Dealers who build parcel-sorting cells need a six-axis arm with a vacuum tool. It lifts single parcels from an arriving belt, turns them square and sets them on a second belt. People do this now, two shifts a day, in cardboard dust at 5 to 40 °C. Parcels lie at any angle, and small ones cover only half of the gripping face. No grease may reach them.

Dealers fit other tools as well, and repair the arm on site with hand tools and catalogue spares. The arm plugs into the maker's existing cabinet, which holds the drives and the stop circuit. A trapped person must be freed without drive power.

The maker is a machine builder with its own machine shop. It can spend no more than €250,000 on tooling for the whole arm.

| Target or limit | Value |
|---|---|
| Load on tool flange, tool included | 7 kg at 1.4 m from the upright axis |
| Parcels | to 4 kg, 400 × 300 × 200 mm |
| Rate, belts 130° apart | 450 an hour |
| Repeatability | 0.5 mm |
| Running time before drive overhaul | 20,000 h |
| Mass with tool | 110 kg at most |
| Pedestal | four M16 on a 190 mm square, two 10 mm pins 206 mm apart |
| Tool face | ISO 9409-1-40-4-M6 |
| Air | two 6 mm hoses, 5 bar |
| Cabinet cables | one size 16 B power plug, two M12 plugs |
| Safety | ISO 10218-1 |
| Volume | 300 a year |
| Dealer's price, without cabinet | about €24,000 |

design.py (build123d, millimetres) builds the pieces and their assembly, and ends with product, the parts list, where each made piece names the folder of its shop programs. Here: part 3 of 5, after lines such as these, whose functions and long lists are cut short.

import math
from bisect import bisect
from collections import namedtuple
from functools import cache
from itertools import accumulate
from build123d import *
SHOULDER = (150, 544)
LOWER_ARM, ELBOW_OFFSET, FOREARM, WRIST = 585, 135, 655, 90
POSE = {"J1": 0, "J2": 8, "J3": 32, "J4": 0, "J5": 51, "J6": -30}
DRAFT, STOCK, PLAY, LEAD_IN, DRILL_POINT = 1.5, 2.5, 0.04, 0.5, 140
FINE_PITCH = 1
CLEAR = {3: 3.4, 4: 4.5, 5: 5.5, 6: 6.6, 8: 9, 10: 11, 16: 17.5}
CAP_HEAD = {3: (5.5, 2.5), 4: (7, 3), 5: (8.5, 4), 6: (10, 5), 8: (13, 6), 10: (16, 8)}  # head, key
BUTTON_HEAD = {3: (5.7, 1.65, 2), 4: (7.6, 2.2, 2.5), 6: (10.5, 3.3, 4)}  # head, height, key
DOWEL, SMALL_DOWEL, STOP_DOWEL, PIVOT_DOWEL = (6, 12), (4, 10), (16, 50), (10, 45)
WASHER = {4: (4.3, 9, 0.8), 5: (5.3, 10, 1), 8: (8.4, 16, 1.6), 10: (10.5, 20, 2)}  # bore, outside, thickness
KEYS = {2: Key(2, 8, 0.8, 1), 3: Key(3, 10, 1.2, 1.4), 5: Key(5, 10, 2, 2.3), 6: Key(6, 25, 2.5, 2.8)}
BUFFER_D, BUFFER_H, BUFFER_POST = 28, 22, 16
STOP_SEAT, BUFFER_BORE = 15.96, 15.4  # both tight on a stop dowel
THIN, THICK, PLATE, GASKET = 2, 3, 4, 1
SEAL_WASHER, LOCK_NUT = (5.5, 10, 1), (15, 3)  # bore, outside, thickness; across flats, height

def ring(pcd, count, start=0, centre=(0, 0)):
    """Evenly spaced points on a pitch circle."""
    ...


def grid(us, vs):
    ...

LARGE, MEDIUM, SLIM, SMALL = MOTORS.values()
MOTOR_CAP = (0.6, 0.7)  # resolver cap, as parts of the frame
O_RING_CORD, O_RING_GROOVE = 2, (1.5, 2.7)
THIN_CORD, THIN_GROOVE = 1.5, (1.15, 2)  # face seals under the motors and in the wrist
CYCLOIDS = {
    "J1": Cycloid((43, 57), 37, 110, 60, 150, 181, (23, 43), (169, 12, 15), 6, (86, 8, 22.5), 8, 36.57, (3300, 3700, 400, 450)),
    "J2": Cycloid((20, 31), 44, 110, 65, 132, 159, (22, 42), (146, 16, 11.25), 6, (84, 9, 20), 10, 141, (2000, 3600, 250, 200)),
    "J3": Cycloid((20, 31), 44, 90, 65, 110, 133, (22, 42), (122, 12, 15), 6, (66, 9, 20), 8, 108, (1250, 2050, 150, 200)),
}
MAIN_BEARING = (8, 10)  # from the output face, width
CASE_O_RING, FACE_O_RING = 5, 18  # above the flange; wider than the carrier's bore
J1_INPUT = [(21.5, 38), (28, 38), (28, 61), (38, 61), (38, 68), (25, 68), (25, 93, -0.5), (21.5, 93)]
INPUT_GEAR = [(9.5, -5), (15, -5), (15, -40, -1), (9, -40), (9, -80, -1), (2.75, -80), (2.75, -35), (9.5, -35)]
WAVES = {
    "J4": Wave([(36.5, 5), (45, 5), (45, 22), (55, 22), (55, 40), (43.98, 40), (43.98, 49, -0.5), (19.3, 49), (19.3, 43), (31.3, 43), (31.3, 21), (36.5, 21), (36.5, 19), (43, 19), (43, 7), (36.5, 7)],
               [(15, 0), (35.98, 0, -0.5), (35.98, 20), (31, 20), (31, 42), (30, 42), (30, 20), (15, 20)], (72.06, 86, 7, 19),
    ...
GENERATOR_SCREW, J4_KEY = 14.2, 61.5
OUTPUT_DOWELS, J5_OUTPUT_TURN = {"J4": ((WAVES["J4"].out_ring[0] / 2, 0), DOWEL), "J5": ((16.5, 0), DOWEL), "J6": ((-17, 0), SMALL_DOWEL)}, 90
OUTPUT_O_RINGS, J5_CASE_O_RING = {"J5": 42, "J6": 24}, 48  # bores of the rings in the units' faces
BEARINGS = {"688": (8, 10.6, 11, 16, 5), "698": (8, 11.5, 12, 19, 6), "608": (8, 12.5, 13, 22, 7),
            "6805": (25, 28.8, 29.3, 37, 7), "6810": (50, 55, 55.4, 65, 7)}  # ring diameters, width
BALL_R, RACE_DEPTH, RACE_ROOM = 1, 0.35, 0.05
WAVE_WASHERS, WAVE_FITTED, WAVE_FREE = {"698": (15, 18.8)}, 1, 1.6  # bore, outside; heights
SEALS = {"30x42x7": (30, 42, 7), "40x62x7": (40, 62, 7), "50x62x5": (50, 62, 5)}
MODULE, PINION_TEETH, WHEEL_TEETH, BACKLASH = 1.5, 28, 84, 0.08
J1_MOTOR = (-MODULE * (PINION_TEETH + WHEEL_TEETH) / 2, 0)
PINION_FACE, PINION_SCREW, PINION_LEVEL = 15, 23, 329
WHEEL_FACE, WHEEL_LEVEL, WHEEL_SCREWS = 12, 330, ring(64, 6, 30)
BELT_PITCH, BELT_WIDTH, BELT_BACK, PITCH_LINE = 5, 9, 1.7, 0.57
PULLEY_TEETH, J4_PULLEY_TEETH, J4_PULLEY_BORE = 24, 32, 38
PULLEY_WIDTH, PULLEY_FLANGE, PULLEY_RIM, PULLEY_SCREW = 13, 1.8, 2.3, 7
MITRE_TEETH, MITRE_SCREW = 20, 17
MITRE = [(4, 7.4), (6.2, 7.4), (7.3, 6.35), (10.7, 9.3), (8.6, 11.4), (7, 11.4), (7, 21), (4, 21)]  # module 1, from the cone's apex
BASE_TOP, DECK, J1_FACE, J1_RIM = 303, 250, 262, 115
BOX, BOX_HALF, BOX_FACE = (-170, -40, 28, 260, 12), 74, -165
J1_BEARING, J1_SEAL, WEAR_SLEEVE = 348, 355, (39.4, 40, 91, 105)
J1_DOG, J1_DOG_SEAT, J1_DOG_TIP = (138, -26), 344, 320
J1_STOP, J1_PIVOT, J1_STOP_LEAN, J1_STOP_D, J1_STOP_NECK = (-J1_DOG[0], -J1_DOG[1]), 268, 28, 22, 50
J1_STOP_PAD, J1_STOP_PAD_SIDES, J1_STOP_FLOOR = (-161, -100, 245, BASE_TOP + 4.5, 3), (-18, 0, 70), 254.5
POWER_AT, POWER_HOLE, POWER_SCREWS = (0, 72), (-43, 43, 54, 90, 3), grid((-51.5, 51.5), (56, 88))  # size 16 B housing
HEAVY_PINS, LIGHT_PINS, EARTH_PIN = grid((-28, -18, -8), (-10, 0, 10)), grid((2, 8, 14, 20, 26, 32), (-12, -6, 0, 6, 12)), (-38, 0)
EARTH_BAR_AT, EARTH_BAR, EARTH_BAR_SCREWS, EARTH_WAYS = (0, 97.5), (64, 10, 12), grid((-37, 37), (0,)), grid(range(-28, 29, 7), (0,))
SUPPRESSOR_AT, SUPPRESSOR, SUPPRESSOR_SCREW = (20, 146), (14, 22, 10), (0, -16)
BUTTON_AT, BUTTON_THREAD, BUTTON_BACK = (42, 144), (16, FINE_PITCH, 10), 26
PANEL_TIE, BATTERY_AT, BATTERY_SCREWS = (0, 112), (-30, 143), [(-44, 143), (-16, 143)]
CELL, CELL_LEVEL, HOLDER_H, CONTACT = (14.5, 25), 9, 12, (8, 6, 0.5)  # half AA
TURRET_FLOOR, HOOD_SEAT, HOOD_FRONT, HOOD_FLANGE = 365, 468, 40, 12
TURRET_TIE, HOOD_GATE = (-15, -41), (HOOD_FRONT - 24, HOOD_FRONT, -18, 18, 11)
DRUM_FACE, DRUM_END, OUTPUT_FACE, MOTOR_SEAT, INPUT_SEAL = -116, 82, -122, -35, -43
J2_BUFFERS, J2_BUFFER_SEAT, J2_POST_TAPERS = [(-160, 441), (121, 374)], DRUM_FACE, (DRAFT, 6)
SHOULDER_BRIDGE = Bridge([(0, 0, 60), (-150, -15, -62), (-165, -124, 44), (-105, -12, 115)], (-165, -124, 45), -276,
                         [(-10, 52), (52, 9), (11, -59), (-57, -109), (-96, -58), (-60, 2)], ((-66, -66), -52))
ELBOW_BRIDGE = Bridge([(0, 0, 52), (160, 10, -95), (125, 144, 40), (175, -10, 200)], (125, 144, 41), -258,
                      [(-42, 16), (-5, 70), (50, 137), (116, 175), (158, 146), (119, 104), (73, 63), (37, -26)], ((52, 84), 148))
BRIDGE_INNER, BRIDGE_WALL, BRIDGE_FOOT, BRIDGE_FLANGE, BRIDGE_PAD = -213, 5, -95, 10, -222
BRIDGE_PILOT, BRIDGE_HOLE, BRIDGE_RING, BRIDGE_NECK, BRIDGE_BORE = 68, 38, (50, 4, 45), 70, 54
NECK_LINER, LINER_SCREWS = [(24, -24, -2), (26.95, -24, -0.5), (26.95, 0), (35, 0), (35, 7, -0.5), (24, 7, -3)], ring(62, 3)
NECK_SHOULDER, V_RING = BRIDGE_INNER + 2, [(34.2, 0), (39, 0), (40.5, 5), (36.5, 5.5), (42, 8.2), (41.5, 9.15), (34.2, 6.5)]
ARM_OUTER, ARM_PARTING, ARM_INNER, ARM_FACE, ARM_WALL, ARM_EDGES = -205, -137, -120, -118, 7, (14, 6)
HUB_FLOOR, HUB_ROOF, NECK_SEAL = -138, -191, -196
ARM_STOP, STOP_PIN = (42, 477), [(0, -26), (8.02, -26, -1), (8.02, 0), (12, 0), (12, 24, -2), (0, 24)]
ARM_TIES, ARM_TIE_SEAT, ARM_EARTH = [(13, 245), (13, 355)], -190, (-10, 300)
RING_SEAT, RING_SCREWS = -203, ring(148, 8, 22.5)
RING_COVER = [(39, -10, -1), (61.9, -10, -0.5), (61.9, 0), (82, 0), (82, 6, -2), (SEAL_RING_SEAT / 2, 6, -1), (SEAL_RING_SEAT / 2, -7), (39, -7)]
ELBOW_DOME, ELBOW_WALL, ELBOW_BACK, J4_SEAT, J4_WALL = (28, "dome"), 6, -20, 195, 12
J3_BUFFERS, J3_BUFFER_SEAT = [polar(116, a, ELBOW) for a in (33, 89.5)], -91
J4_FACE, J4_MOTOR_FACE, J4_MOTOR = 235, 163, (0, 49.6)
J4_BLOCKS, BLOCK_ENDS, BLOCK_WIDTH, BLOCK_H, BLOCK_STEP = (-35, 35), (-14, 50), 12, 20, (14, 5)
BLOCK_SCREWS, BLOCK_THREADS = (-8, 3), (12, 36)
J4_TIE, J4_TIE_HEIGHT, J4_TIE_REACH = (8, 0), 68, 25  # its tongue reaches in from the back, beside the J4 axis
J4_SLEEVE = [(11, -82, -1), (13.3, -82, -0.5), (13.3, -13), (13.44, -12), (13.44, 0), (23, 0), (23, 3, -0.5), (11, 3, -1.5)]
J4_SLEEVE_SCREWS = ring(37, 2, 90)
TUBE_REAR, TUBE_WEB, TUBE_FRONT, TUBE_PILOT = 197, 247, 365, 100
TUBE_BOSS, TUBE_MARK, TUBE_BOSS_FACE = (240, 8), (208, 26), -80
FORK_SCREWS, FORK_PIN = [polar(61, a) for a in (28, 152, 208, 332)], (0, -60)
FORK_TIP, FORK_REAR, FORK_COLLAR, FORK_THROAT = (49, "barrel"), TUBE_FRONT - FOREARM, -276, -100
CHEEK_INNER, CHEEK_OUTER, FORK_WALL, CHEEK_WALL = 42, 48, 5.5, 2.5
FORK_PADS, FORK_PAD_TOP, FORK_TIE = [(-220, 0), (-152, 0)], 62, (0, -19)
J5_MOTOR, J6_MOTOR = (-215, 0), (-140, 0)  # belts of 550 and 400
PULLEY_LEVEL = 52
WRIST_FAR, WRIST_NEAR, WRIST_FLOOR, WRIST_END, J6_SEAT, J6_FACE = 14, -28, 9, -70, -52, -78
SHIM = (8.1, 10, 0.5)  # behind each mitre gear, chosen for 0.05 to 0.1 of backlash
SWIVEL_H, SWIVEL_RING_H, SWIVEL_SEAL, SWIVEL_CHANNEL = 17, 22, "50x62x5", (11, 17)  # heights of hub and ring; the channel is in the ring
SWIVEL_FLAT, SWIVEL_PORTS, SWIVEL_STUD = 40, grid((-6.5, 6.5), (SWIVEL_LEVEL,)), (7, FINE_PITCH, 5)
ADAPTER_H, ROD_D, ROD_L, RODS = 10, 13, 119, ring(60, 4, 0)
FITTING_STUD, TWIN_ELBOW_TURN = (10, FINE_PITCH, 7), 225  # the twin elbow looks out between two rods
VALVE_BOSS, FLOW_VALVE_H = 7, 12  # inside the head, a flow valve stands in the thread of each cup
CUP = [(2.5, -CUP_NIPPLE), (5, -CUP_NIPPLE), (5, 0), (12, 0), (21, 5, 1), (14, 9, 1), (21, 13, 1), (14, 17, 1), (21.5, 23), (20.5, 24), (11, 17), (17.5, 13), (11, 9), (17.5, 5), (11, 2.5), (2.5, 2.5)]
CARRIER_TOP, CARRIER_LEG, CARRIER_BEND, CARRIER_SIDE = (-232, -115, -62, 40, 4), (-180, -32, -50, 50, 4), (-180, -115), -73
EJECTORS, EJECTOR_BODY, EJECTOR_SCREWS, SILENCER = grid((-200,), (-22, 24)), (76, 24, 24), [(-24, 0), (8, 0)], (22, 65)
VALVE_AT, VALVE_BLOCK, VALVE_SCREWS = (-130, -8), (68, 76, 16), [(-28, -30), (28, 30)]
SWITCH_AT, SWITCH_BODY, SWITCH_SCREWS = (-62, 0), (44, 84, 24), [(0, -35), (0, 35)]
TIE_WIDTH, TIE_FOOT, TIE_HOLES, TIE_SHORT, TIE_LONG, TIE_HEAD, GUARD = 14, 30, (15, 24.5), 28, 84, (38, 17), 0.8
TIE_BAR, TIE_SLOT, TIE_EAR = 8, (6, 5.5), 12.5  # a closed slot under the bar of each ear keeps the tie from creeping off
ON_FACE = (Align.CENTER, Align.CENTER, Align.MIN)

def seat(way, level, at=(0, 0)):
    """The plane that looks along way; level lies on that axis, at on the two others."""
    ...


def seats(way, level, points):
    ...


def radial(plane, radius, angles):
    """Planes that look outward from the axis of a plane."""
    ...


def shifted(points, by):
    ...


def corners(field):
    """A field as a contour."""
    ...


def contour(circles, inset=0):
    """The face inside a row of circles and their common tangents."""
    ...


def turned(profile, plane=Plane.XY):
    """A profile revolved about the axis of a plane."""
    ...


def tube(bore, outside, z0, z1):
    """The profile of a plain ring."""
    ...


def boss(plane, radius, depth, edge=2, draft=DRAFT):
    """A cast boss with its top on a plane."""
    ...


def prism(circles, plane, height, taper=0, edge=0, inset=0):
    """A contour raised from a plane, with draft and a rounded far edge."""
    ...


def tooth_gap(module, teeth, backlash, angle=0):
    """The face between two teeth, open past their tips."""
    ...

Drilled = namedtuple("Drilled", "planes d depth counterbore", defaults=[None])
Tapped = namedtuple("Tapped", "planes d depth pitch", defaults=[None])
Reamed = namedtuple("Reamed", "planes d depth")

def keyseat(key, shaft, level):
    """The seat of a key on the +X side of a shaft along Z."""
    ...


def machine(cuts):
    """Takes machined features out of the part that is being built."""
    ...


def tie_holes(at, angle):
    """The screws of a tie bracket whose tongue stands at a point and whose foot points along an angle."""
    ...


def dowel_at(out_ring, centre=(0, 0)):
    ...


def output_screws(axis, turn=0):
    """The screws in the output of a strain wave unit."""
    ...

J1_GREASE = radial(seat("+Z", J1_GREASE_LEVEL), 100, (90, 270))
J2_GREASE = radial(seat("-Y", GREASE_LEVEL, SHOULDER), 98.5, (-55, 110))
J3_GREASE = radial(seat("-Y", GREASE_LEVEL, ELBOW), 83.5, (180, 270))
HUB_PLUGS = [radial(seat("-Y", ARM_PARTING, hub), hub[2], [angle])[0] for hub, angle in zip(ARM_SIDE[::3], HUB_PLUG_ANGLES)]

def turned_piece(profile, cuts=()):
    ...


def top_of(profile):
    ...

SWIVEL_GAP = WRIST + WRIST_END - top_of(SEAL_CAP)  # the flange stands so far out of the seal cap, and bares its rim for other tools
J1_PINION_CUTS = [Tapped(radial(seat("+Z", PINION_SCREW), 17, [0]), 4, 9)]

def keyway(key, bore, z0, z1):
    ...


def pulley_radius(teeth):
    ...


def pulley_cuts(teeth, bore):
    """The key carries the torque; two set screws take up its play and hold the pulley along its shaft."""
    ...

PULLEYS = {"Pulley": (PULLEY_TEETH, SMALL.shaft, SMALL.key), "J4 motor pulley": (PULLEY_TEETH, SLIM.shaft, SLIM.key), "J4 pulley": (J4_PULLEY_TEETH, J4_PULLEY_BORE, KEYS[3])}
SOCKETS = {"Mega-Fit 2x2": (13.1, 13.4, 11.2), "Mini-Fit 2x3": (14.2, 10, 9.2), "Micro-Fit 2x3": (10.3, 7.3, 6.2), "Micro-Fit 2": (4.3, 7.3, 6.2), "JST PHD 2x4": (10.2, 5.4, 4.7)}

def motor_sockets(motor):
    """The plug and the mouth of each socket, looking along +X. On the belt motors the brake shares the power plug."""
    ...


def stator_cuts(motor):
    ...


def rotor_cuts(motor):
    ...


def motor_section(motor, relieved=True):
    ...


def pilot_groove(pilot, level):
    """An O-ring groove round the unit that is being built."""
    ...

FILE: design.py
def make_motor_stator(motor):
    with BuildPart() as part:
        extrude(motor_section(motor, relieved=False), motor.flange)
        extrude(motor_section(motor), motor.stator)
        add(turned(tube(0, motor.pilot - PLAY, -motor.pilot_h, 0)))
        add(turned(tube(0, motor.shaft + 3.1, -motor.pilot_h, motor.stator)), mode=Mode.SUBTRACT)
        add(turned(tube(0, motor.rotor + 1, motor.magnets[0] - 2, motor.magnets[1] + 2)), mode=Mode.SUBTRACT)
        machine(stator_cuts(motor))
    return part.part


def make_motor_rotor(motor):
    """Shaft, magnets, brake disc and resolver rotor."""
    disc = (motor.stator + motor.brake) / 2
    with BuildPart() as part:
        add(turned([(0, -motor.shaft_l), ((motor.shaft - PLAY / 2) / 2, -motor.shaft_l, -0.5), ((motor.shaft - PLAY / 2) / 2, 0), (0, 0)]))
        add(turned(tube(0, motor.shaft + 3, -motor.pilot_h - 1, motor.brake + 10)))
        add(turned(tube(0, motor.rotor, *motor.magnets)))
        add(turned(tube(0, motor.rotor - 4, disc - 2, disc + 2)))
        with BuildSketch(seat("+X", 0, (0, 2 + motor.key.length / 2 - motor.shaft_l))):
            SlotOverall(motor.key.length, motor.key.width - PLAY / 2, rotation=90)
        extrude(amount=motor.shaft / 2 + motor.key.proud)
        machine(rotor_cuts(motor))
    return part.part


def make_motor_brake(motor):
    disc = (motor.stator + motor.brake) / 2
    with BuildPart() as part:
        extrude(seat("+Z", motor.stator) * motor_section(motor), motor.brake - motor.stator)
        add(turned(tube(0, motor.shaft + 5, motor.stator, motor.brake)), mode=Mode.SUBTRACT)
        add(turned(tube(0, motor.rotor, disc - 2.3, disc + 2.3)), mode=Mode.SUBTRACT)
    return part.part


def make_motor_resolver(motor):
    with BuildPart() as part:
        with BuildSketch(seat("+Z", motor.brake)):
            RectangleRounded(motor.frame * MOTOR_CAP[0], motor.frame * MOTOR_CAP[1], 3)
        extrude(amount=motor.length - motor.brake)
        add(turned(tube(0, motor.shaft + 4, motor.brake, motor.brake + 11)), mode=Mode.SUBTRACT)
        for plug, mouth in motor_sockets(motor).values():
            with Locations(mouth):
                Box(*SOCKETS[plug], align=(Align.CENTER, Align.CENTER, Align.MAX), mode=Mode.SUBTRACT)
    return part.part


def race_radii(unit):
    """Radii of a cycloidal unit's carrier, discs and main bearings."""
    inner, outer = (unit.carrier - PLAY) / 2, unit.case / 2 - 3
    return inner, (inner + outer) / 2, outer


def race_levels(unit):
    return MAIN_BEARING[0], unit.length - 4 - MAIN_BEARING[1]


def make_cycloid_case(unit):
    (inner, discs, outer), (low, high), width = race_radii(unit), race_levels(unit), MAIN_BEARING[1]
    r, (z0, z1), top = (unit.case - PLAY) / 2, unit.faces, unit.length - 2
    outside = [(inner + 0.5, low - 2), (r, low - 2), (r, z0), (unit.flange / 2, z0), (unit.flange / 2, z1), (r, z1), (r, top, -1), (inner + 0.5, top)]
    inside = [(inner + 0.5, high + width), (outer, high + width), (outer, high), (discs + 0.3, high), (discs + 0.3, low + width), (outer, low + width), (outer, low), (inner + 0.5, low)]
    with BuildPart() as part:
        add(turned(outside + inside))
        pilot_groove(unit.case, z1 + CASE_O_RING)
        machine([Drilled(seats("+Z", z1, ring(*unit.case_ring)), CLEAR[unit.case_screw], z1 - z0)])
    return part.part


def carrier_cuts(unit):
    return [Tapped(seats("-Z", 0, ring(*unit.out_ring)), unit.out_screw, 18), Reamed(seats("-Z", 0, dowel_at(unit.out_ring)), DOWEL[0], 6)]


def make_cycloid_carrier(unit):
    (inner, discs, _), (low, high), (narrow, wide) = race_radii(unit), race_levels(unit), unit.bores
    z0, z1 = low + MAIN_BEARING[1] + 0.05, high - 0.05
    (depth, width), r = O_RING_GROOVE, (narrow + FACE_O_RING) / 2
    groove = [(r, 0), (r, depth), (r + width, depth), (r + width, 0)]
    return turned_piece([(narrow / 2, 0), *groove, (inner, 0, -0.5), (inner, z0), (discs, z0), (discs, z1), (inner, z1), (inner, unit.length),
                         (wide / 2, unit.length), (wide / 2, unit.step), (narrow / 2, unit.step)], carrier_cuts(unit))


def make_main_bearing(unit):
    inner, _, outer = race_radii(unit)
    return turned_piece(tube(2 * inner + 0.08, 2 * outer, 0, MAIN_BEARING[1]))


J1_INPUT_CUTS = [Tapped(seats("+Z", WHEEL_LEVEL - J1_FACE, WHEEL_SCREWS), 4, 7)]


def make_j1_input():
    return turned_piece(J1_INPUT, J1_INPUT_CUTS)


def make_input_gear():
    with BuildPart() as part:
        add(turned(INPUT_GEAR))
        keyway(LARGE.key, LARGE.shaft, -LARGE.shaft_l, 0)
    return part.part


def wave_case_cuts(axis):
    screws = ring(*WAVES[axis].case_ring)
    return {"J4": [Drilled(seats("+Z", 40, screws), CLEAR[4], 18), Tapped(seats("+Z", 49, [(y, -z) for y, z in grid(J4_BLOCKS, BLOCK_SCREWS)]), 4, 9)],
            "J5": [Tapped(seats("+Z", 28, screws), 4, 13)],
            "J6": [Drilled(seats("+Z", 23, screws), CLEAR[3], 19)]}[axis]


def flexspline_cuts(axis):
    screw, (at, (d, length)) = WAVES[axis].out_screw, OUTPUT_DOWELS[axis]
    return [Tapped(seats("-Z", 0, output_screws(axis)), screw, 2 * screw + 0.5), Reamed([seat("-Z", 0, at)], d, length / 2)]


def face_groove(bore, face):
    """An O-ring groove in a face of the unit that is being built."""
    depth, width = THIN_GROOVE
    add(turned(tube(bore, bore + 2 * width, -depth, 0), face), mode=Mode.SUBTRACT)


def make_wave_case(axis):
    with BuildPart() as part:
        add(turned(WAVES[axis].case))
        if axis == "J5":
            face_groove(J5_CASE_O_RING, seat("+Z", top_of(WAVES[axis].case)))
        machine(wave_case_cuts(axis))
    return part.part


def make_flexspline(axis):
    with BuildPart() as part:
        add(turned(WAVES[axis].flexspline))
        if axis in OUTPUT_O_RINGS:
            face_groove(OUTPUT_O_RINGS[axis], seat("-Z", 0))
        machine(flexspline_cuts(axis))
    return part.part


def make_crossed_roller(axis):
    return turned_piece(tube(*WAVES[axis].bearing))


J4_GENERATOR_CUTS = [keyseat(KEYS[3], J4_PULLEY_BORE, J4_KEY)]
GENERATOR_CUTS = [Tapped(radial(seat("+Z", GENERATOR_SCREW), 8, [90]), 3, 5)]


def make_hollow_wave_generator():
    return turned_piece(WAVES["J4"].generator, J4_GENERATOR_CUTS)


def make_wave_generator(axis):
    with BuildPart() as part:
        add(turned(WAVES[axis].generator))
        keyway(KEYS[2], SMALL.shaft, 0, top_of(WAVES[axis].generator))
        machine(GENERATOR_CUTS)
    return part.part


MITRE_CUTS = [Tapped(radial(seat("+Z", MITRE_SCREW), 7, [90]), 3, 4)]


def make_mitre_gear():
    cone = MITRE_TEETH / math.sqrt(2)
    back_cone = Plane((0, 0, MITRE_TEETH), x_dir=(1, 0, -1), z_dir=(1, 0, 1))
    gap = back_cone * tooth_gap(1, 2 * cone, 0.12)
    with BuildPart() as cutter:
        loft([gap.transform_geometry(Matrix([[f, 0, 0, 0], [0, f, 0, 0], [0, 0, f, 0]])) for f in (0.6, 1.05)], ruled=True)
    with BuildPart() as part:
        add(turned(MITRE))
        with PolarLocations(0, MITRE_TEETH):
            add(cutter.part, mode=Mode.SUBTRACT)
        keyway(KEYS[2], SMALL.shaft, 0, top_of(MITRE))
        machine(MITRE_CUTS)
    return part.part


def make_belt(teeth, motor_at):
    """A toothed belt from a pulley at the origin to that of its motor, drawn without its teeth"""
    wheels = [(0, 0, pulley_radius(teeth) + PLAY), (*motor_at, pulley_radius(PULLEY_TEETH) + PLAY)]
    with BuildPart() as part:
        with BuildSketch():
            add(contour(wheels, -BELT_BACK))
            add(contour(wheels), mode=Mode.SUBTRACT)
        extrude(amount=BELT_WIDTH)
    return part.part


# ---------------------------------------------------------------- Standard parts and fittings

def hexagon(across, z0, z1, mode=Mode.ADD):
    """A hexagon on the part that is being built."""
    outline = Wire.make_polygon([(*at, z0) for at in ring(2 * across / math.sqrt(3), 6, 30)])
    extrude(Face(outline), z1 - z0, dir=(0, 0, 1), mode=mode)


def make_cap_screw(d, length):
    head, key = CAP_HEAD[d]
    with BuildPart() as part:
        add(turned([(0, -length), (d / 2, -length, -0.12 * d), (d / 2, 0), (head / 2, 0), (head / 2, d, -0.1 * d), (0, d)]))
        hexagon(key, 0.45 * d, d, Mode.SUBTRACT)
    return part.part


def make_button_screw(d, length):
    head, height, key = BUTTON_HEAD[d]
    with BuildPart() as part:
        add(turned([(0, -length), (d / 2, -length, -0.12 * d), (d / 2, 0), (head / 2, 0), (head / 2, 0.25 * height), (0.22 * head, height), (0, height)]))
        hexagon(key, 0.3 * height, height, Mode.SUBTRACT)
    return part.part


def make_set_screw(d, length):
    with BuildPart() as part:
        add(turned([(0, -length), (d / 2, -length, -0.12 * d), (d / 2, 0), (0, 0)]))
        hexagon(d / 2, -0.4 * length, 0, Mode.SUBTRACT)
    return part.part


def make_dowel(d, length):
    return turned_piece([(0, 0), (d / 2, 0, -0.1 * d), (d / 2, length, -0.1 * d), (0, length)])


def make_washer(d):
    bore, outside, thickness = WASHER[d]
    return turned_piece(tube(bore, outside, 0, thickness))


def make_key(key):
    with BuildPart() as part:
        with BuildSketch():
            SlotOverall(key.length, key.width)
        extrude(amount=key.width)
    return part.part


def post_cuts(d, length):
    return [Tapped([seat("+Z", length)], d, 2 * d + 1)]


def make_post(d, length, stud):
    with BuildPart() as part:
        hexagon(CAP_HEAD[d][0], 0, length)
        add(turned(tube(0, d, -stud, 0)))
        machine(post_cuts(d, length))
    return part.part


def make_bearing_ring(size, outer):
    """The row of balls is a bead in the outer ring, which runs in the race of the inner one"""
    *rings, width = BEARINGS[size]
    with BuildPart() as part:
        add(turned(tube(*(rings[2:] if outer else rings[:2]), 0, width)))
        with Locations((0, 0, width / 2)):
            Torus(rings[1] / 2 + BALL_R - RACE_DEPTH, BALL_R - (RACE_ROOM if outer else 0), mode=Mode.ADD if outer else Mode.SUBTRACT)
    return part.part


def make_lip_seal(size):
    shaft, outside, width = SEALS[size]
    r, rim = shaft / 2, outside / 2
    return turned_piece([(rim - 1.2, 0), (rim, 0, -0.3), (rim, width), (r + 0.5, width), (r - 0.15, 2), (r + 0.6, 1), (r + 1.4, 1), (r + 1.6, width - 1.5), (rim - 1.2, width - 1.5)])


def make_v_ring():
    return turned_piece(V_RING)


def make_wear_sleeve():
    return turned_piece(tube(*WEAR_SLEEVE))


def make_o_ring(bore, cord=O_RING_CORD):
    with BuildPart() as part:
        Torus((bore + cord) / 2, cord / 2)
    return part.part


def make_wave_washer(size):
    """Drawn as the ring that its waves fill when it is fitted"""
    return turned_piece(tube(*WAVE_WASHERS[size], 0, WAVE_FITTED))


def make_shim(bore, outside, thickness):
    return turned_piece(tube(bore, outside, 0, thickness))


def make_seal_washer():
    bore, outside, thickness = SEAL_WASHER
    return turned_piece(tube(bore, outside, 0, thickness))


LOCK_NUT_THREAD = Tapped([seat("+Z", LOCK_NUT[1])], 12, LOCK_NUT[1], FINE_PITCH)


def make_lock_nut():
    with BuildPart() as part:
        hexagon(LOCK_NUT[0], 0, LOCK_NUT[1])
        Hole(LOCK_NUT_THREAD.d / 2)
    return part.part


def make_edge_guard():
    """A soft cap, 0.1 tight on the head of a tie bracket"""
    width, depth = TIE_HEAD[0], TIE_BAR
    with BuildPart() as part:
        add(prism(corners((-GUARD, THICK + GUARD, -depth, GUARD, GUARD / 2)), seat("-Y", width / 2 + GUARD), width + 2 * GUARD))
        with Locations((THICK / 2, 0, -depth / 2)):
            Box(THICK - 0.1, width - 0.1, depth, mode=Mode.SUBTRACT)
    return part.part


def make_blanking_plug():
    return turned_piece([(0, -8), (2.025, -8, -0.5), (2.025, 0), (3.5, 0), (3.5, 4, -0.5), (0, 4)])


def make_buffer():
    """A sleeve that is stretched over its pin; the bore is drawn free."""
    with BuildPart() as part:
        add(turned([(BUFFER_BORE / 2, 0), (BUFFER_D / 2, 0), (BUFFER_D / 2, BUFFER_H, 2), (BUFFER_BORE / 2, BUFFER_H)]))
    return part.part


def make_suction_cup():
    with BuildPart() as part:
        add(turned(CUP))
    return part.part


def make_flow_valve():
    """Drawn with its way open; the sprung poppet, its bypass and the screen lie inside"""
    thread, _, stud = FITTING_STUD
    with BuildPart() as part:
        add(turned([(0, -stud), (thread / 2, -stud, -0.5), (thread / 2, 0), (6, 0), (6, FLOW_VALVE_H, -1), (0, FLOW_VALVE_H)]))
        hexagon(14, 0, 8)
        Hole(2.5)
    return part.part


def make_earth_bar():
    """One spring terminal for each earth wire; its ears earth the plate that it is screwed to"""
    _, width, height = EARTH_BAR
    with BuildPart() as part:
        Box(*EARTH_BAR, align=ON_FACE)
        add(prism([(*at, width / 2) for at in EARTH_BAR_SCREWS], Plane.XY, THIN))
        with Locations(*EARTH_BAR_SCREWS):
            Hole(CLEAR[4] / 2)
        with Locations(*seats("+Z", height, EARTH_WAYS)):
            Hole(1.75, 9)
    return part.part


def make_brake_suppressor():
    """A potted varistor with an ear"""
    width, length, height = SUPPRESSOR
    with BuildPart() as part:
        add(prism(corners((-width / 2, width / 2, -length / 2, length / 2, 2)), Plane.XY, height, edge=1))
        add(prism([(*SUPPRESSOR_SCREW, 4), (0, 0, 4)], Plane.XY, THIN))
        with Locations(SUPPRESSOR_SCREW):
            Hole(CLEAR[3] / 2)
    return part.part


def make_release_button():
    """The button lies sunk in its collar, so that nothing presses it by chance"""
    thread, _, stud = BUTTON_THREAD
    return turned_piece([(0, -BUTTON_BACK), (7, -BUTTON_BACK, -0.5), (7, -stud), (thread / 2, -stud), (thread / 2, 0), (11, 0), (11, 10, -1), (8, 10), (8, 3), (6.5, 3), (6.5, 7, -1), (0, 7)])


def make_fitting(thread, stud, bore):
    """A push-in fitting: stud below z = 0, hexagon and collar above."""
    with BuildPart() as part:
        add(turned([(0, -stud), (thread / 2, -stud, -0.5), (thread / 2, 0), (6, 0.5), (6, 14, -0.5), (0, 14)] if thread < 12 else tube(0, thread, -stud, 14)))
        hexagon(14, 0, 5)
        Hole(bore / 2)
    return part.part


SWIVEL_MOUTH = seat("+Z", 14)


def make_swivel_fitting():
    """A slim push-in fitting, which is screwed in by a key through its bore."""
    thread, _, stud = SWIVEL_STUD
    with BuildPart() as part:
        add(turned([(0, -stud), (thread / 2, -stud, -0.5), (thread / 2, 0), (5, 0), (5, SWIVEL_MOUTH.origin.Z, -0.5), (0, SWIVEL_MOUTH.origin.Z)]))
        hexagon(4, -stud, 2, Mode.SUBTRACT)
        with Locations(SWIVEL_MOUTH):
            Hole(3, 12)
    return part.part


SOCKET_STUD, SOCKET_POLES = 9, [*ring(5, 4, 45), (0, 0)]
SOCKET_THREAD = Tapped([seat("+Z", 14)], 12, 9, FINE_PITCH)


def make_panel_socket():
    """M12, A-coded, to IEC 61076-2-101."""
    with BuildPart() as part:
        add(turned([(0, -SOCKET_STUD), (6, -SOCKET_STUD, -0.5), (6, 0), (6.9, 0), (6.9, 14, -0.4), (6, 14), (6, 5), (4, 5), (4, 13), (0, 13)]))
        hexagon(14, 0, 4)
        with Locations(*seats("+Z", 13, SOCKET_POLES)):
            Hole(0.6, 7)
        with Locations((4, 0, 13)):
            Hole(0.8, 8)
    return part.part


def make_bus_inlet():
    """M12, male and B-coded, to IEC 61076-2-101: the tool's cable does not fit it"""
    with BuildPart() as part:
        add(turned([(0, -SOCKET_STUD), (6, -SOCKET_STUD, -0.5), (6, 14, -0.5), (4.2, 14), (4.2, 5), (0, 5)]))
        hexagon(14, 0, 4)
        with Locations(*seats("+Z", 5, SOCKET_POLES[:4])):
            Cylinder(0.5, 6, align=ON_FACE)
        with Locations((4, 0, 5)):
            Box(1.6, 2.6, 8, align=ON_FACE)
    return part.part


PLUG_EXIT = seat("+X", 24, (0, 7))


def make_tool_plug():
    with BuildPart() as part:
        add(turned([(0, 0), (4.2, 0), (4.2, -8), (6, -8, -0.5), (6, 0), (7, 0), (7, 13, 3), (0, 13)]))
        add(boss(PLUG_EXIT, 3.5, 22, 1, 3))
    return part.part

ELBOW_UNION_MOUTH = seat("-Y", -19, (0, 12))


def make_elbow_union():
    with BuildPart() as part:
        add(turned(tube(6, 12, -12, 0)))
        hexagon(14, 0, 5)
        add(turned([(0, 5), (6.5, 5), (6.5, 20, 3), (0, 20)]))
        add(turned(tube(0, 10, -16, -10), ELBOW_UNION_MOUTH))
        push_in_port(ELBOW_UNION_MOUTH, 6)
    return part.part


TWIN_PORTS = grid((-6.5, 6.5), (12,))
TWIN_MOUTHS = seats("-Y", -20, TWIN_PORTS)


def make_twin_elbow():
    """Its ports swivel on a hollow bolt with a hexagon socket."""
    thread, _, stud = FITTING_STUD
    with BuildPart() as part:
        add(turned([(0, -stud), (thread / 2, -stud, -0.5), (thread / 2, 0), (7, 0), (7, 22, -1), (0, 22)]))
        hexagon(6, 18, 22, Mode.SUBTRACT)
        add(prism([(*at, 6.2) for at in TWIN_PORTS], seat("-Y", 3), 12))
        add(turned(tube(0, 6, -stud, 16)), mode=Mode.SUBTRACT)
        add(prism([(*at, 3) for at in TWIN_PORTS], seat("-Y", 0), 7), mode=Mode.SUBTRACT)
        for mouth in TWIN_MOUTHS:
            push_in_port(mouth, 6)
            add(turned(tube(0, 4, -14, 0), mouth), mode=Mode.SUBTRACT)
    return part.part


def make_power_connector():
    """A bulkhead housing of size 16 B with a modular insert, whose earth pin makes first and breaks last"""
    with BuildPart() as part:
        add(prism(corners((-56.5, 56.5, -21.5, 21.5, 4)), Plane.XY, 4))
        add(prism(corners((-46.5, 46.5, -21, 21, 5)), Plane.XY, 28))
        add(prism(corners((-42, 42, -17, 17, 3)), Plane.XY, -12))
        add(prism(corners((-43, 43, -17.5, 17.5, 3)), seat("+Z", 16), 12), mode=Mode.SUBTRACT)
        for pins, d, length in ((HEAVY_PINS, 4, 9), (LIGHT_PINS, 1.6, 9), ([EARTH_PIN], 4, 11.5)):
            with Locations(*seats("+Z", 16, pins)):
                Cylinder(d / 2, length, align=ON_FACE)
        with Locations(*shifted(POWER_SCREWS, (0, -POWER_AT[1]))):
            Hole(CLEAR[4] / 2)
    return part.part


def make_backup_cell():
    with BuildPart() as part:
        Cylinder(CELL[0] / 2, CELL[1], rotation=(90, 0, 0))
        fillet(part.edges().filter_by(GeomType.CIRCLE), 0.5)
    return part.part


def make_holder_contact():
    with BuildPart() as part:
        with BuildSketch():
            RectangleRounded(*CONTACT[:2], 1)
        extrude(amount=CONTACT[2])
    return part.part


def make_battery_holder():
    """A tray with two ears"""
    with BuildPart() as part:
        add(prism(corners((-18, 18, -6, 6, 3)), Plane.XY, 3))
        add(prism(corners((-9, 9, -15, 15, 3)), Plane.XY, HOLDER_H))
        with Locations((0, 0, CELL_LEVEL)):
            Box(CELL[0], CELL[1] + 2 * CONTACT[2], CELL[0], mode=Mode.SUBTRACT)
        with Locations(*shifted(BATTERY_SCREWS, (-BATTERY_AT[0], -BATTERY_AT[1]))):
            Hole(CLEAR[3] / 2)
    return part.part


def push_in_port(plane, hose):
    """A push-in collar on the unit that is being built; the plane is its mouth."""
    add(turned([(hose / 2 - 1, -11), (hose / 2 + 3, -11), (hose / 2 + 3, -3), (hose / 2 + 1.5, -3), (hose / 2 + 1.5, -1.5), (hose / 2 + 3, -1.5), (hose / 2 + 3, 0),
                (hose / 2, 0), (hose / 2, -8), (hose / 2 - 1, -8)], plane))


EJECTOR_AIR, EJECTOR_VACUUM = seat("+Z", EJECTOR_BODY[2] + 10, (-8, 0)), seat("+Z", EJECTOR_BODY[2], (27, 0))
EJECTOR_CUTS = [Drilled(seats("+Z", EJECTOR_BODY[2], EJECTOR_SCREWS), CLEAR[4], EJECTOR_BODY[2], (8, 3)), Tapped([EJECTOR_VACUUM], 12, 14, FINE_PITCH)]
EJECTOR_GAUGE = seat("+X", EJECTOR_BODY[0] / 2 + 10, (0, 12))
SWITCH_PORT, SWITCH_BLOW_PORT = seat("+Y", SWITCH_BODY[1] / 2 + 9, (-10, 6)), seat("-Y", -SWITCH_BODY[1] / 2 - 9, (8, 6))
BLOW_OUTLET = seat("-Y", -VALVE_BLOCK[1] / 2 - 10, (28, 8))
VALVE_INLETS = [seat("-X", x, (y, 8)) for x, y in ((-20, -45), (0, -59))]
VALVE_OUTLETS = seats("+Y", VALVE_BLOCK[1] / 2 + 10, [(2, 8), (18, 8)])
KNOB_SEAT = seat("+Y", VALVE_BLOCK[1] / 2, (-20, 9))
VALVE_BLOCK_CUTS = [Drilled(seats("+Z", VALVE_BLOCK[2], VALVE_SCREWS), CLEAR[4], VALVE_BLOCK[2], (8, 4)), Tapped([KNOB_SEAT], 6, 8)]


def make_ejector():
    (length, width, height), (d, reach) = EJECTOR_BODY, SILENCER
    with BuildPart() as part:
        Box(length, width, height, align=ON_FACE)
        fillet(part.edges().filter_by(Axis.X), 5)
        add(turned([(0, 0), (8, 0), (8, 6), (d / 2, 6, -1), (d / 2, reach, 3), (0, reach)], seat("-X", -length / 2, (0, height / 2 + 5))))
        push_in_port(EJECTOR_AIR, 6)
        push_in_port(EJECTOR_GAUGE, 4)
        machine(EJECTOR_CUTS)
    return part.part


def make_valve_block():
    """A manifold: both inlets feed it, the suction valve opens both outlets, the blow-off valve the small port."""
    with BuildPart() as part:
        Box(*VALVE_BLOCK, align=ON_FACE)
        for x in (-10, 10):
            add(prism(corners((x - 8, x + 8, -36, 8, 2)), seat("+Z", VALVE_BLOCK[2]), 15, edge=1))
            add(prism(corners((x - 8.5, x + 8.5, 9, 36, 3)), seat("+Z", VALVE_BLOCK[2]), 18, edge=2))
        for x, y, z in (plane.offset(-15).origin for plane in VALVE_INLETS):
            add(boss(seat("-Y", y - 8, (x, z)), 6.5, 32, 3))
        for plane in VALVE_INLETS + VALVE_OUTLETS:
            push_in_port(plane, 6)
        push_in_port(BLOW_OUTLET, 4)
        machine(VALVE_BLOCK_CUTS)
    return part.part


def make_regulator_knob():
    with BuildPart() as part:
        add(turned([(0, -6), (3, -6), (3, 0), (6, 0), (6, 3), (8.5, 3), (8, 22, 3), (0, 22)]))
    return part.part


def make_vacuum_switch():
    width, length, height = SWITCH_BODY
    with BuildPart() as part:
        add(prism(corners((-width / 2, width / 2, -length / 2, length / 2, 8)), Plane.XY, SWITCH_BODY[2] / 2, edge=2))
        add(prism(corners((-17, 17, -27, 27, 5)), Plane.XY, height, edge=3))
        add(prism(corners((-11, 11, -4, 20, 1)), seat("+Z", height - 1), 1), mode=Mode.SUBTRACT)
        push_in_port(SWITCH_PORT, 4)
        push_in_port(SWITCH_BLOW_PORT, 4)
        with Locations(*SWITCH_SCREWS):
            Hole(CLEAR[4] / 2)
    return part.part



ON_BASE = Location()
ON_TURRET = Rot(0, 0, POSE["J1"])
ON_SHOULDER = ON_TURRET * Pos(SHOULDER[0], 0, SHOULDER[1])
ON_ARM = ON_SHOULDER * Rot(0, POSE["J2"], 0)
ON_ELBOW = ON_ARM * Pos(0, 0, LOWER_ARM) * Rot(0, POSE["J3"], 0)
ON_HOUSING = ON_ELBOW * Pos(0, 0, ELBOW_OFFSET)
ON_TUBE = ON_HOUSING * Rot(POSE["J4"], 0, 0)
ON_FORK = ON_TUBE * Pos(FOREARM, 0, 0)
ON_WRIST = ON_FORK * Rot(0, POSE["J5"] - 90, 0)
ON_TOOL = ON_WRIST * seat("-Z", -WRIST).location * Rot(0, 0, POSE["J6"])
ON_SWIVEL = ON_WRIST * seat("-Z", SWIVEL_GAP - WRIST).location
ON_ADAPTER = ON_TOOL * Pos(0, 0, SWIVEL_H)
ON_HEAD = ON_ADAPTER * Pos(0, 0, ADAPTER_H + ROD_L)
PANEL_IN, PANEL_OUT = BOX_FACE - GASKET, BOX_FACE - GASKET - PLATE
TIE_HEIGHT = {"Tie bracket": TIE_SHORT, "Long tie bracket": TIE_LONG, "J4 tie bracket": J4_TIE_HEIGHT}
CARRIER_FACE = FORK_PAD_TOP + PLATE


def on(frame, way, level, at=(0, 0), turn=0):
    return frame * seat(way, level, at).location * Rot(0, 0, turn)


def each(frame, way, level, points):
    return [on(frame, way, level, at) for at in points]


def lifted(place, height):
    return place * Pos(0, 0, height)


def point(place, x=0, y=0, z=0):
    return [round(v, 3) for v in (place * Pos(x, y, z)).position]


def direction(place, x=0, y=0, z=1):
    return [round(v, 6) for v in (place * Pos(x, y, z)).position - place.position]


MOTOR_AT = {
    "J1": on(ON_TURRET, "+Z", TURRET_FLOOR, J1_MOTOR),
    "J2": on(ON_SHOULDER, "+Y", MOTOR_SEAT, turn=180),
    "J3": on(ON_ELBOW, "+Y", MOTOR_SEAT, turn=-90),
    "J4": on(ON_HOUSING, "-X", J4_MOTOR_FACE, J4_MOTOR, 180),
    "J5": on(ON_FORK, "-Y", CHEEK_OUTER, J5_MOTOR, 180),
    "J6": on(ON_FORK, "+Y", -CHEEK_OUTER, J6_MOTOR, 180),
}
MOTOR_OF = {"J1": ("1200 W", 1), "J2": ("1200 W", 2), "J3": ("750 W", 1), "J4": ("400 W", 1), "J5": ("150 W", 1), "J6": ("150 W", 2)}
REDUCER_AT = {
    "J1": on(ON_BASE, "+Z", J1_FACE),
    "J2": on(ON_SHOULDER, "+Y", OUTPUT_FACE),
    "J3": on(ON_ELBOW, "+Y", OUTPUT_FACE),
    "J4": on(ON_HOUSING, "-X", J4_FACE),
    "J5": on(ON_FORK, "+Y", WRIST_FAR),
    "J6": on(ON_WRIST, "+Z", J6_FACE),
}
J1_STOP_AT = Pos(*J1_STOP, J1_PIVOT) * Rot(J1_STOP_LEAN, 0, 0)
EJECTOR_AT = each(ON_FORK, "+Z", CARRIER_FACE, EJECTORS)
VALVES_AT = on(ON_FORK, "-Y", CARRIER_SIDE - PLATE, VALVE_AT)
VACUUM_SWITCH_AT = on(ON_FORK, "-Y", CARRIER_SIDE - PLATE, SWITCH_AT)


def motor_part(axis, part):
    size, number = MOTOR_OF[axis]
    return f"Motor {part} {size}-{number}"


# ---------------------------------------------------------------- Order of assembly
# Fitting a copy notes its place, its body and its join.
# O-rings ("opened") are stretched into place whole, and belts ("threaded") are endless and laid over their pulleys
# Reducers and the wrist's mitre gears are packed with grease, which is not drawn
# The reducers' joint faces are degreased. Their output screws, class 12.9, are tightened to 4.5 N m (M4), 9 (M5), 37 (M8) and 73 (M10).

places, bodies, joins = {}, {}, []


def fit(piece, body, *at, press=None):
    names = []
    for place in at:
        places.setdefault(piece, []).append(place)
        names.append(f"{piece}-{len(places[piece])}")
    bodies.setdefault(body, []).extend(names)
    joins.extend([name, press, "press"] for name in names if press)
    return names


def step(names, place, travel):
    """Copies come in along the Z axis of a place; with a negative travel, from its underside."""
    return {"put": names, "from": direction(place, z=math.copysign(1, travel)), "travel": abs(travel)}


def put(piece, body, travel, *at, press=None):
    return step(fit(piece, body, *at, press=press), at[0], travel)


def screws(piece, body, at):
    return put(piece, body, int(piece.rpartition("x")[2]) + 5, *at)


def group(name, steps, place, travel):
    return [{"group": name, "steps": steps}, step([f"@{name}"], place, travel)]


def set_screws(piece, body, place, cuts, shaft):
    """Set screws whose tips bear on a shaft."""
    length = int(piece.rpartition("x")[2])
    return [screws(piece, body, [place * plane.offset(shaft / 2 + length - math.hypot(plane.origin.X, plane.origin.Y)).location]) for plane in cuts[0].planes]


def pulley_steps(piece, body, place, travel):
    teeth, bore, _ = PULLEYS[piece]
    length = {"Pulley": 10, "J4 motor pulley": 6, "J4 pulley": 3}[piece]
    return [put(piece, body, travel, place), *set_screws(f"Set screw M3x{length}", body, place, pulley_cuts(teeth, bore), bore)]


def key_step(body, shaft, place, slot):
    return put(f"Key {slot.width}x{slot.width}x{slot.length}", body, 5, place * slot.plane.offset(-slot.depth).location, press=shaft)


def motor_step(axis, rotor_turn=0):
    size, place, body = MOTOR_OF[axis][0], MOTOR_AT[axis], {"J1": "turret", "J2": "turret", "J3": "elbow", "J4": "elbow"}.get(axis, "forearm")
    names = [name for part in ("stator", "brake", "resolver") for name in fit(f"Motor {part} {size}", body, place)]
    return {"put": names + fit(f"Motor rotor {size}", f"{axis} rotor", place * Rot(0, 0, rotor_turn))}


def o_ring(bore, body, place):
    return {"put": fit(f"O-ring {bore:g}x{O_RING_CORD}", body, place), "in_place": "opened"}


def face_o_ring(bore, body, face):
    """A ring that is laid, greased, into its groove in a face."""
    return put(f"O-ring {bore}x{THIN_CORD}", body, 5, lifted(face, -THIN_GROOVE[0] / 2))


def pilot_o_ring(pilot, body, face):
    """It lies against the outer wall of the step round a pilot bore."""
    return face_o_ring(round(pilot + 2 * (THIN_GROOVE[1] - THIN_CORD)), body, face)


def cycloid_o_rings(axis, case_body, carrier_body):
    """One on the case's pilot, one in the output face inside the screws."""
    unit, at, depth = CYCLOIDS[axis], REDUCER_AT[axis], O_RING_GROOVE[0]
    return [o_ring(unit.case - 2 * depth, case_body, lifted(at, unit.faces[1] + CASE_O_RING)), o_ring(unit.bores[0] + FACE_O_RING, carrier_body, lifted(at, depth / 2))]


def sealed_screws(piece, body, at):
    return [put("Seal washer", body, 10, *at), screws(piece, body, [lifted(place, SEAL_WASHER[2]) for place in at])]


def screws_on_washers(d, length, body, at):
    """Hardened washers spread the full preload over the casting."""
    return [put(f"Washer M{d}", body, 10, *at), screws(f"Cap screw M{d}x{length}", body, [lifted(place, WASHER[d][2]) for place in at])]


def flange_screws(axis, motor, body, piece):
    return screws(piece, body, each(MOTOR_AT[axis], "+Z", motor.flange, ring(motor.pcd, 4, 45)))


def cycloid_parts(axis, case_body, case_at, carrier_body, carrier_at):
    bearings = [lifted(case_at, level) for level in race_levels(CYCLOIDS[axis])]
    return fit(f"{axis} reducer case", case_body, case_at) + fit(f"{axis} main bearing", case_body, *bearings) + fit(f"{axis} reducer carrier", carrier_body, carrier_at)


def wave_parts(axis, case_body, output_body, output_at):
    at = REDUCER_AT[axis]
    return fit(f"{axis} reducer case", case_body, at) + fit(f"{axis} crossed roller bearing", case_body, at) + fit(f"{axis} flexspline", output_body, output_at)


def generator_steps(axis, shaft_at, slot, at):
    """A wave generator is keyed to its shaft on the bench, and later slides into its flexspline."""
    body = f"{axis} input"
    return [key_step(body, f"{axis} shaft-1", shaft_at, slot), put(f"{axis} wave generator", body, -15, at), *set_screws("Set screw M3x3", body, at, GENERATOR_CUTS, SMALL.shaft)]


def output_dowel(body, output_at, unit, output):
    return put("Dowel", body, -12, on(output_at, "+Z", -DOWEL[1] / 2, dowel_at(unit.out_ring)[0]), press=output)


def wave_dowel(axis, body, output_at, into, travel):
    at, size = OUTPUT_DOWELS[axis]
    return put("Dowel" if size == DOWEL else "Small dowel", body, travel, on(output_at, "+Z", -size[1] / 2, at), press=into)


def case_screws(axis, body, case_at):
    unit = CYCLOIDS[axis]
    return screws("Cap screw M6x30", body, each(case_at, "-Z", unit.faces[0], ring(*unit.case_ring)))


def drum_steps(axis, body, housing, frame, grease, carrier_at):
    """Seal, reducer and grease plugs of the shoulder or the elbow drum."""
    at = REDUCER_AT[axis]
    return [
        put("Lip seal 30x42x7", body, -90, lifted(at, INPUT_SEAL - 7 - OUTPUT_FACE), press=housing),
        *group(f"{axis} reducer", [{"put": cycloid_parts(axis, body, at, "lower arm", carrier_at)}, output_dowel("lower arm", carrier_at, CYCLOIDS[axis], f"{axis} reducer carrier-1"),
                                   *cycloid_o_rings(axis, body, "lower arm")], at, -80),
        case_screws(axis, body, at),
        *(put("Grease plug", body, 12, frame * plane.location) for plane in grease),
    ]


def drum_motor_steps(axis, motor, body, screw):
    at = MOTOR_AT[axis]
    bench = [motor_step(axis), put(f"{axis} input gear", f"{axis} rotor", -40, at),
             *sealed_screws("Cap screw M5x55", f"{axis} rotor", [on(at, "-Z", min(p[1] for p in INPUT_GEAR))])]
    return [pilot_o_ring(motor.pilot, body, at), *group(f"{axis} motor", bench, at, 220), flange_screws(axis, motor, body, screw)]


def buffer_steps(body, casting, frame, level, points, kinds=("Pale stop buffer",) * 2):
    steps = []
    for kind, at in zip(kinds, each(frame, "-Y", level, points)):
        dowel = put("Stop dowel", body, 35, lifted(at, BUFFER_H - STOP_DOWEL[1]), press=casting)
        steps += [dowel, put(kind, body, 25, at, press=dowel["put"][0])]
    return steps


def j1_stop_steps():
    pin = [{"put": fit("J1 stop pin", "J1 stop", J1_STOP_AT)}, put("Stop buffer", "J1 stop", 25, lifted(J1_STOP_AT, J1_STOP_NECK), press="J1 stop pin-1")]
    return [*group("J1 stop", pin, J1_STOP_AT, 70), put("Pivot dowel", "base", -50, on(ON_BASE, "+X", J1_STOP_PAD[0] + 1, (J1_STOP[1], J1_PIVOT)), press="Base-1")]


def belt_motor_steps(axis, body, plate, plate_at, pulley="Pulley"):
    at = MOTOR_AT[axis]
    return [motor_step(axis), put(plate, body, 25, plate_at), screws("Button screw M4x10", body, each(at, "-Z", -THICK, ring(SMALL.pcd, 4, 45))),
            *pulley_steps(pulley, f"{axis} rotor", on(at, "-Z", CHEEK_OUTER - PULLEY_LEVEL), 20)]


def bearing_step(size, inner_body, outer_body, at, travel, shaft=None, housing=None):
    return step(fit(f"Bearing {size} inner ring", inner_body, at, press=shaft) + fit(f"Bearing {size} outer ring", outer_body, at, press=housing), at, travel)


def guarded_bracket(piece, body, at, moves):
    bracket, = fit(piece, body, at)
    guard = put("Edge guard", body, 12, lifted(at, TIE_HEIGHT[piece]), press=bracket)
    return [{"group": f"guarded {bracket}", "steps": [{"put": [bracket]}, guard]}, {"put": [f"@guarded {bracket}"], "path": [direction(at, *move) for move in moves]}]


def tie_steps(piece, body, at, travel, aside=0):
    """With aside, the bracket is slid so far across, under a rim."""
    moves = [(0, 0, 3), (0, aside, 0), (0, 0, travel)] if aside else [(0, 0, travel)]
    return [*guarded_bracket(piece, body, at, moves), screws("Button screw M4x8", body, each(at, "+Z", THICK, tie_holes((0, 0), 0)))]


def j4_block_steps(side):
    at = on(ON_HOUSING, "-X", J4_MOTOR_FACE + THICK + BLOCK_H, (side, 0), -90)
    return [{"put": fit("J4 motor block", "elbow", at), "path": [direction(ON_HOUSING, *move) for move in ((-40, 0, 0), (0, -side, 0), (0, 0, 110))]},
            screws("Cap screw M4x20", "elbow", each(at, "+Z", BLOCK_H - 7, grid(BLOCK_SCREWS, (0,))))]


def bridge_dowel(bridge, body, casting, frame):
    return put("Dowel", body, 12, on(frame, "-Y", BRIDGE_FOOT + DOWEL[1] / 2, *dowel_at(BRIDGE_RING, bridge.foot)), press=casting)


def bridge_steps(piece, bridge, body, frame):
    liner_at = on(frame, "+Y", NECK_SEAL)
    bench = [{"put": fit(piece, body, frame)}, put("V-ring", body, 25, on(frame, "+Y", NECK_SHOULDER), press=f"{piece}-1"),
             put("Neck liner", body, 30, liner_at), screws("Button screw M3x10", body, each(liner_at, "+Z", top_of(NECK_LINER) - 3, LINER_SCREWS))]
    return [*group(piece.lower(), bench, on(frame, "-Y", 0), 130),
            screws("Cap screw M5x20", body, each(frame, "-Y", BRIDGE_FOOT - BRIDGE_FLANGE, ring(*BRIDGE_RING, bridge.foot))),
            *tie_steps("Tie bracket", body, on(frame, "-Y", BRIDGE_PAD, *bridge.tie), 60)]


def lid_steps(name, bridge, body, frame):
    rim = on(frame, "-Y", bridge.outer)
    return [put(f"{name} gasket", body, 20, rim), put(f"{name} lid", body, 20, lifted(rim, GASKET)),
            screws("Button screw M4x10", body, each(rim, "+Z", GASKET + THICK, bridge.screws))]


def hub_plugs(hub, rim):
    """The reducer's drain plug, and the plug in the rim at which a leak shows."""
    return [put("Grease plug", "lower arm", 12, at) for at in (on(ON_ARM, "-Y", HUB_FLOOR, hub), ON_ARM * rim.location)]


def axis_1():
    unit, motor_at, carrier_at, case_at = CYCLOIDS["J1"], MOTOR_AT["J1"], REDUCER_AT["J1"], on(ON_TURRET, "+Z", J1_FACE)
    mesh = 180 / PINION_TEETH
    pinion_at = on(ON_TURRET, "+Z", PINION_LEVEL, J1_MOTOR, mesh)
    sleeve = [{"put": fit("J1 sleeve", "base", carrier_at)}, o_ring(41, "base", lifted(carrier_at, -3.25)), put("Wear sleeve", "base", 20, carrier_at, press="J1 sleeve-1")]
    steps = [{"put": fit("Base", "base", ON_BASE)}, *j1_stop_steps(), *group("J1 sleeve", sleeve, carrier_at, 70)]
    # Dowel and bearing are pressed on the bench, while the carrier and the input each stand on the anvil by themselves.
    gear = [{"put": fit("J1 reducer input", "J1 input", case_at)}, put("Centre gear", "J1 input", 45, on(ON_TURRET, "+Z", WHEEL_LEVEL)),
            screws("Cap screw M4x16", "J1 input", each(ON_TURRET, "+Z", WHEEL_LEVEL + WHEEL_FACE - 2, WHEEL_SCREWS)),
            bearing_step("6810", "J1 input", "turret", on(ON_TURRET, "+Z", J1_BEARING), 20, "J1 reducer input-1")]
    reducer = [{"put": cycloid_parts("J1", "turret", case_at, "base", carrier_at)}, output_dowel("base", carrier_at, unit, "J1 reducer carrier-1"),
               *cycloid_o_rings("J1", "turret", "base"), *group("J1 input", gear, case_at, 40)]
    turret = [{"put": fit("Turret", "turret", ON_TURRET)}, bridge_dowel(SHOULDER_BRIDGE, "turret", "Turret-1", ON_SHOULDER),
              put("Stop dowel", "turret", -30, on(ON_TURRET, "+Z", J1_DOG_TIP, J1_DOG), press="Turret-1"),
              put("Lip seal 40x62x7", "turret", -70, on(ON_TURRET, "+Z", J1_SEAL), press="Turret-1"),
              *group("J1 reducer", reducer, case_at, -80), case_screws("J1", "turret", case_at),
              *(put("Grease plug", "turret", 12, ON_TURRET * plane.location) for plane in J1_GREASE)]
    motor = [motor_step("J1", mesh), put("J1 pinion", "J1 rotor", -40, pinion_at),
             *set_screws("Set screw M4x5", "J1 rotor", pinion_at, J1_PINION_CUTS, LARGE.shaft + 2 * LARGE.key.proud)]
    return [*steps, *group("turret", turret, case_at, 130), *screws_on_washers(8, 25, "base", each(ON_BASE, "-Z", DECK, ring(*unit.out_ring))),
            pilot_o_ring(LARGE.pilot, "turret", motor_at), *group("J1 motor", motor, motor_at, 160), flange_screws("J1", LARGE, "turret", "Cap screw M8x20"),
            *tie_steps("Long tie bracket", "turret", on(ON_TURRET, "+Z", TURRET_FLOOR, TURRET_TIE), 110, 6)]


def axis_2():
    return [*buffer_steps("turret", "Turret-1", ON_TURRET, J2_BUFFER_SEAT, J2_BUFFERS),
            *drum_steps("J2", "turret", "Turret-1", ON_TURRET, J2_GREASE, on(ON_ARM, "+Y", OUTPUT_FACE)),
            *drum_motor_steps("J2", LARGE, "turret", "Cap screw M8x20"),
            step(fit("Lower arm", "lower arm", ON_ARM), REDUCER_AT["J2"], -40),
            *screws_on_washers(10, 30, "lower arm", each(ON_ARM, "-Y", HUB_FLOOR, ring(*CYCLOIDS["J2"].out_ring))),
            *hub_plugs((0, 0), HUB_PLUGS[0]),
            put("Stop pin", "lower arm", 30, on(ON_ARM, "+Y", ARM_FACE, ARM_STOP), press="Lower arm-1"),
            put("Ring cover", "lower arm", 25, on(ON_ARM, "-Y", RING_SEAT)),
            screws("Button screw M4x16", "lower arm", each(ON_ARM, "-Y", RING_SEAT - top_of(RING_COVER), RING_SCREWS)),
            put("Seal ring", "lower arm", 25, on(ON_ARM, "-Y", NECK_SEAL), press="Ring cover-1"),
            screws("Earth screw M4x6", "lower arm", [on(ON_ARM, "+Y", ARM_TIE_SEAT + 1, ARM_EARTH)]),
            *(each_step for at in ARM_TIES for each_step in tie_steps("Tie bracket", "lower arm", on(ON_ARM, "+Y", ARM_TIE_SEAT, at, 180), 80))]


def axis_3():
    hub = (0, LOWER_ARM)
    elbow = [{"put": fit("Elbow housing", "elbow", ON_HOUSING)}, bridge_dowel(ELBOW_BRIDGE, "elbow", "Elbow housing-1", ON_ELBOW),
             *buffer_steps("elbow", "Elbow housing-1", ON_HOUSING, J3_BUFFER_SEAT, J3_BUFFERS, ("Stop buffer", "Pale stop buffer")),
             *drum_steps("J3", "elbow", "Elbow housing-1", ON_HOUSING, J3_GREASE, on(ON_ARM, "+Y", OUTPUT_FACE, hub))]
    return [*group("elbow", elbow, REDUCER_AT["J3"], 50),
            *screws_on_washers(8, 30, "lower arm", each(ON_ARM, "-Y", HUB_FLOOR, ring(*CYCLOIDS["J3"].out_ring, hub))),
            *hub_plugs(hub, HUB_PLUGS[1]),
            put("Seal ring", "lower arm", 25, on(ON_ARM, "-Y", NECK_SEAL, hub), press="Lower arm-1"),
            *drum_motor_steps("J3", MEDIUM, "elbow", "Cap screw M6x16")]


def axis_4():
    unit, at, output_at = WAVES["J4"], REDUCER_AT["J4"], on(ON_TUBE, "-X", J4_FACE)
    pulleys = J4_MOTOR_FACE + PULLEY_LEVEL - CHEEK_OUTER
    pulley_at, tie_at = on(ON_HOUSING, "-X", pulleys + PULLEY_WIDTH), on(ON_HOUSING, "+X", ELBOW_BACK - THICK, J4_TIE)
    reducer = [{"put": wave_parts("J4", "elbow", "forearm", output_at) + fit("J4 wave generator", "J4 input", at)},
               key_step("J4 input", "J4 wave generator-1", at, *J4_GENERATOR_CUTS), *pulley_steps("J4 pulley", "J4 input", pulley_at, 20)]
    forearm = [{"put": fit("Forearm tube", "forearm", ON_TUBE)}, wave_dowel("J4", "forearm", output_at, "Forearm tube-1", 12),
               put("Dowel", "forearm", 12, on(ON_TUBE, "+X", TUBE_FRONT - DOWEL[1] / 2, FORK_PIN), press="Forearm tube-1")]
    return [*group("J4 reducer", reducer, at, -45), screws("Cap screw M4x25", "elbow", each(at, "-Z", 22, ring(*unit.case_ring))),
            *(each_step for side in J4_BLOCKS for each_step in j4_block_steps(side)),
            {"group": "J4 motor", "steps": belt_motor_steps("J4", "elbow", "J4 motor plate", on(ON_HOUSING, "+X", J4_MOTOR_FACE), "J4 motor pulley")},
            {"put": ["@J4 motor"], "path": [direction(ON_HOUSING, *move) for move in ((0, 0, -3.5), (-15, 0, 0), (0, 0, -35.5), (-220, 0, 0))]},
            {"put": fit("J4 belt", "elbow", on(ON_HOUSING, "+X", pulleys + 2)), "in_place": "threaded"},
            *screws_on_washers(4, 12, "elbow", each(ON_HOUSING, "-X", J4_MOTOR_FACE, grid(J4_BLOCKS, BLOCK_THREADS))),
            *guarded_bracket("J4 tie bracket", "elbow", tie_at, [(0, 0, -80)]), screws("Button screw M4x10", "elbow", each(tie_at, "-Z", 0, tie_holes((J4_TIE_REACH, 0), 0))),
            *group("forearm tube", forearm, at, -60),
            *screws_on_washers(5, 20, "forearm", each(ON_TUBE, "+X", TUBE_WEB, ring(*unit.out_ring))),
            put("J4 sleeve", "forearm", 210, on(ON_TUBE, "+X", TUBE_WEB)), screws("Button screw M3x8", "forearm", each(ON_TUBE, "+X", TUBE_WEB + top_of(J4_SLEEVE), J4_SLEEVE_SCREWS)),
            screws("Button screw M6x10", "forearm", [on(ON_TUBE, "-Y", TUBE_BOSS_FACE, TUBE_BOSS)]),
            *group("fork", [{"put": fit("Wrist fork", "forearm", ON_FORK)}, *tie_steps("Tie bracket", "forearm", on(ON_FORK, "-X", FORK_REAR - 3, FORK_TIE, 90), 20)], at, -110),
            screws("Cap screw M6x25", "forearm", each(ON_FORK, "+X", FORK_COLLAR, FORK_SCREWS))]


def mitre_seat_steps(body, shaft, at, slot):
    """Spacer and shim set a mitre gear off the inner ring of its bearing."""
    hub = top_of(MITRE)
    return [put("Hub spacer", body, -20, lifted(at, hub + SHIM[2])), put("Mesh shim", body, -15, lifted(at, hub)), key_step(body, shaft, at, slot)]
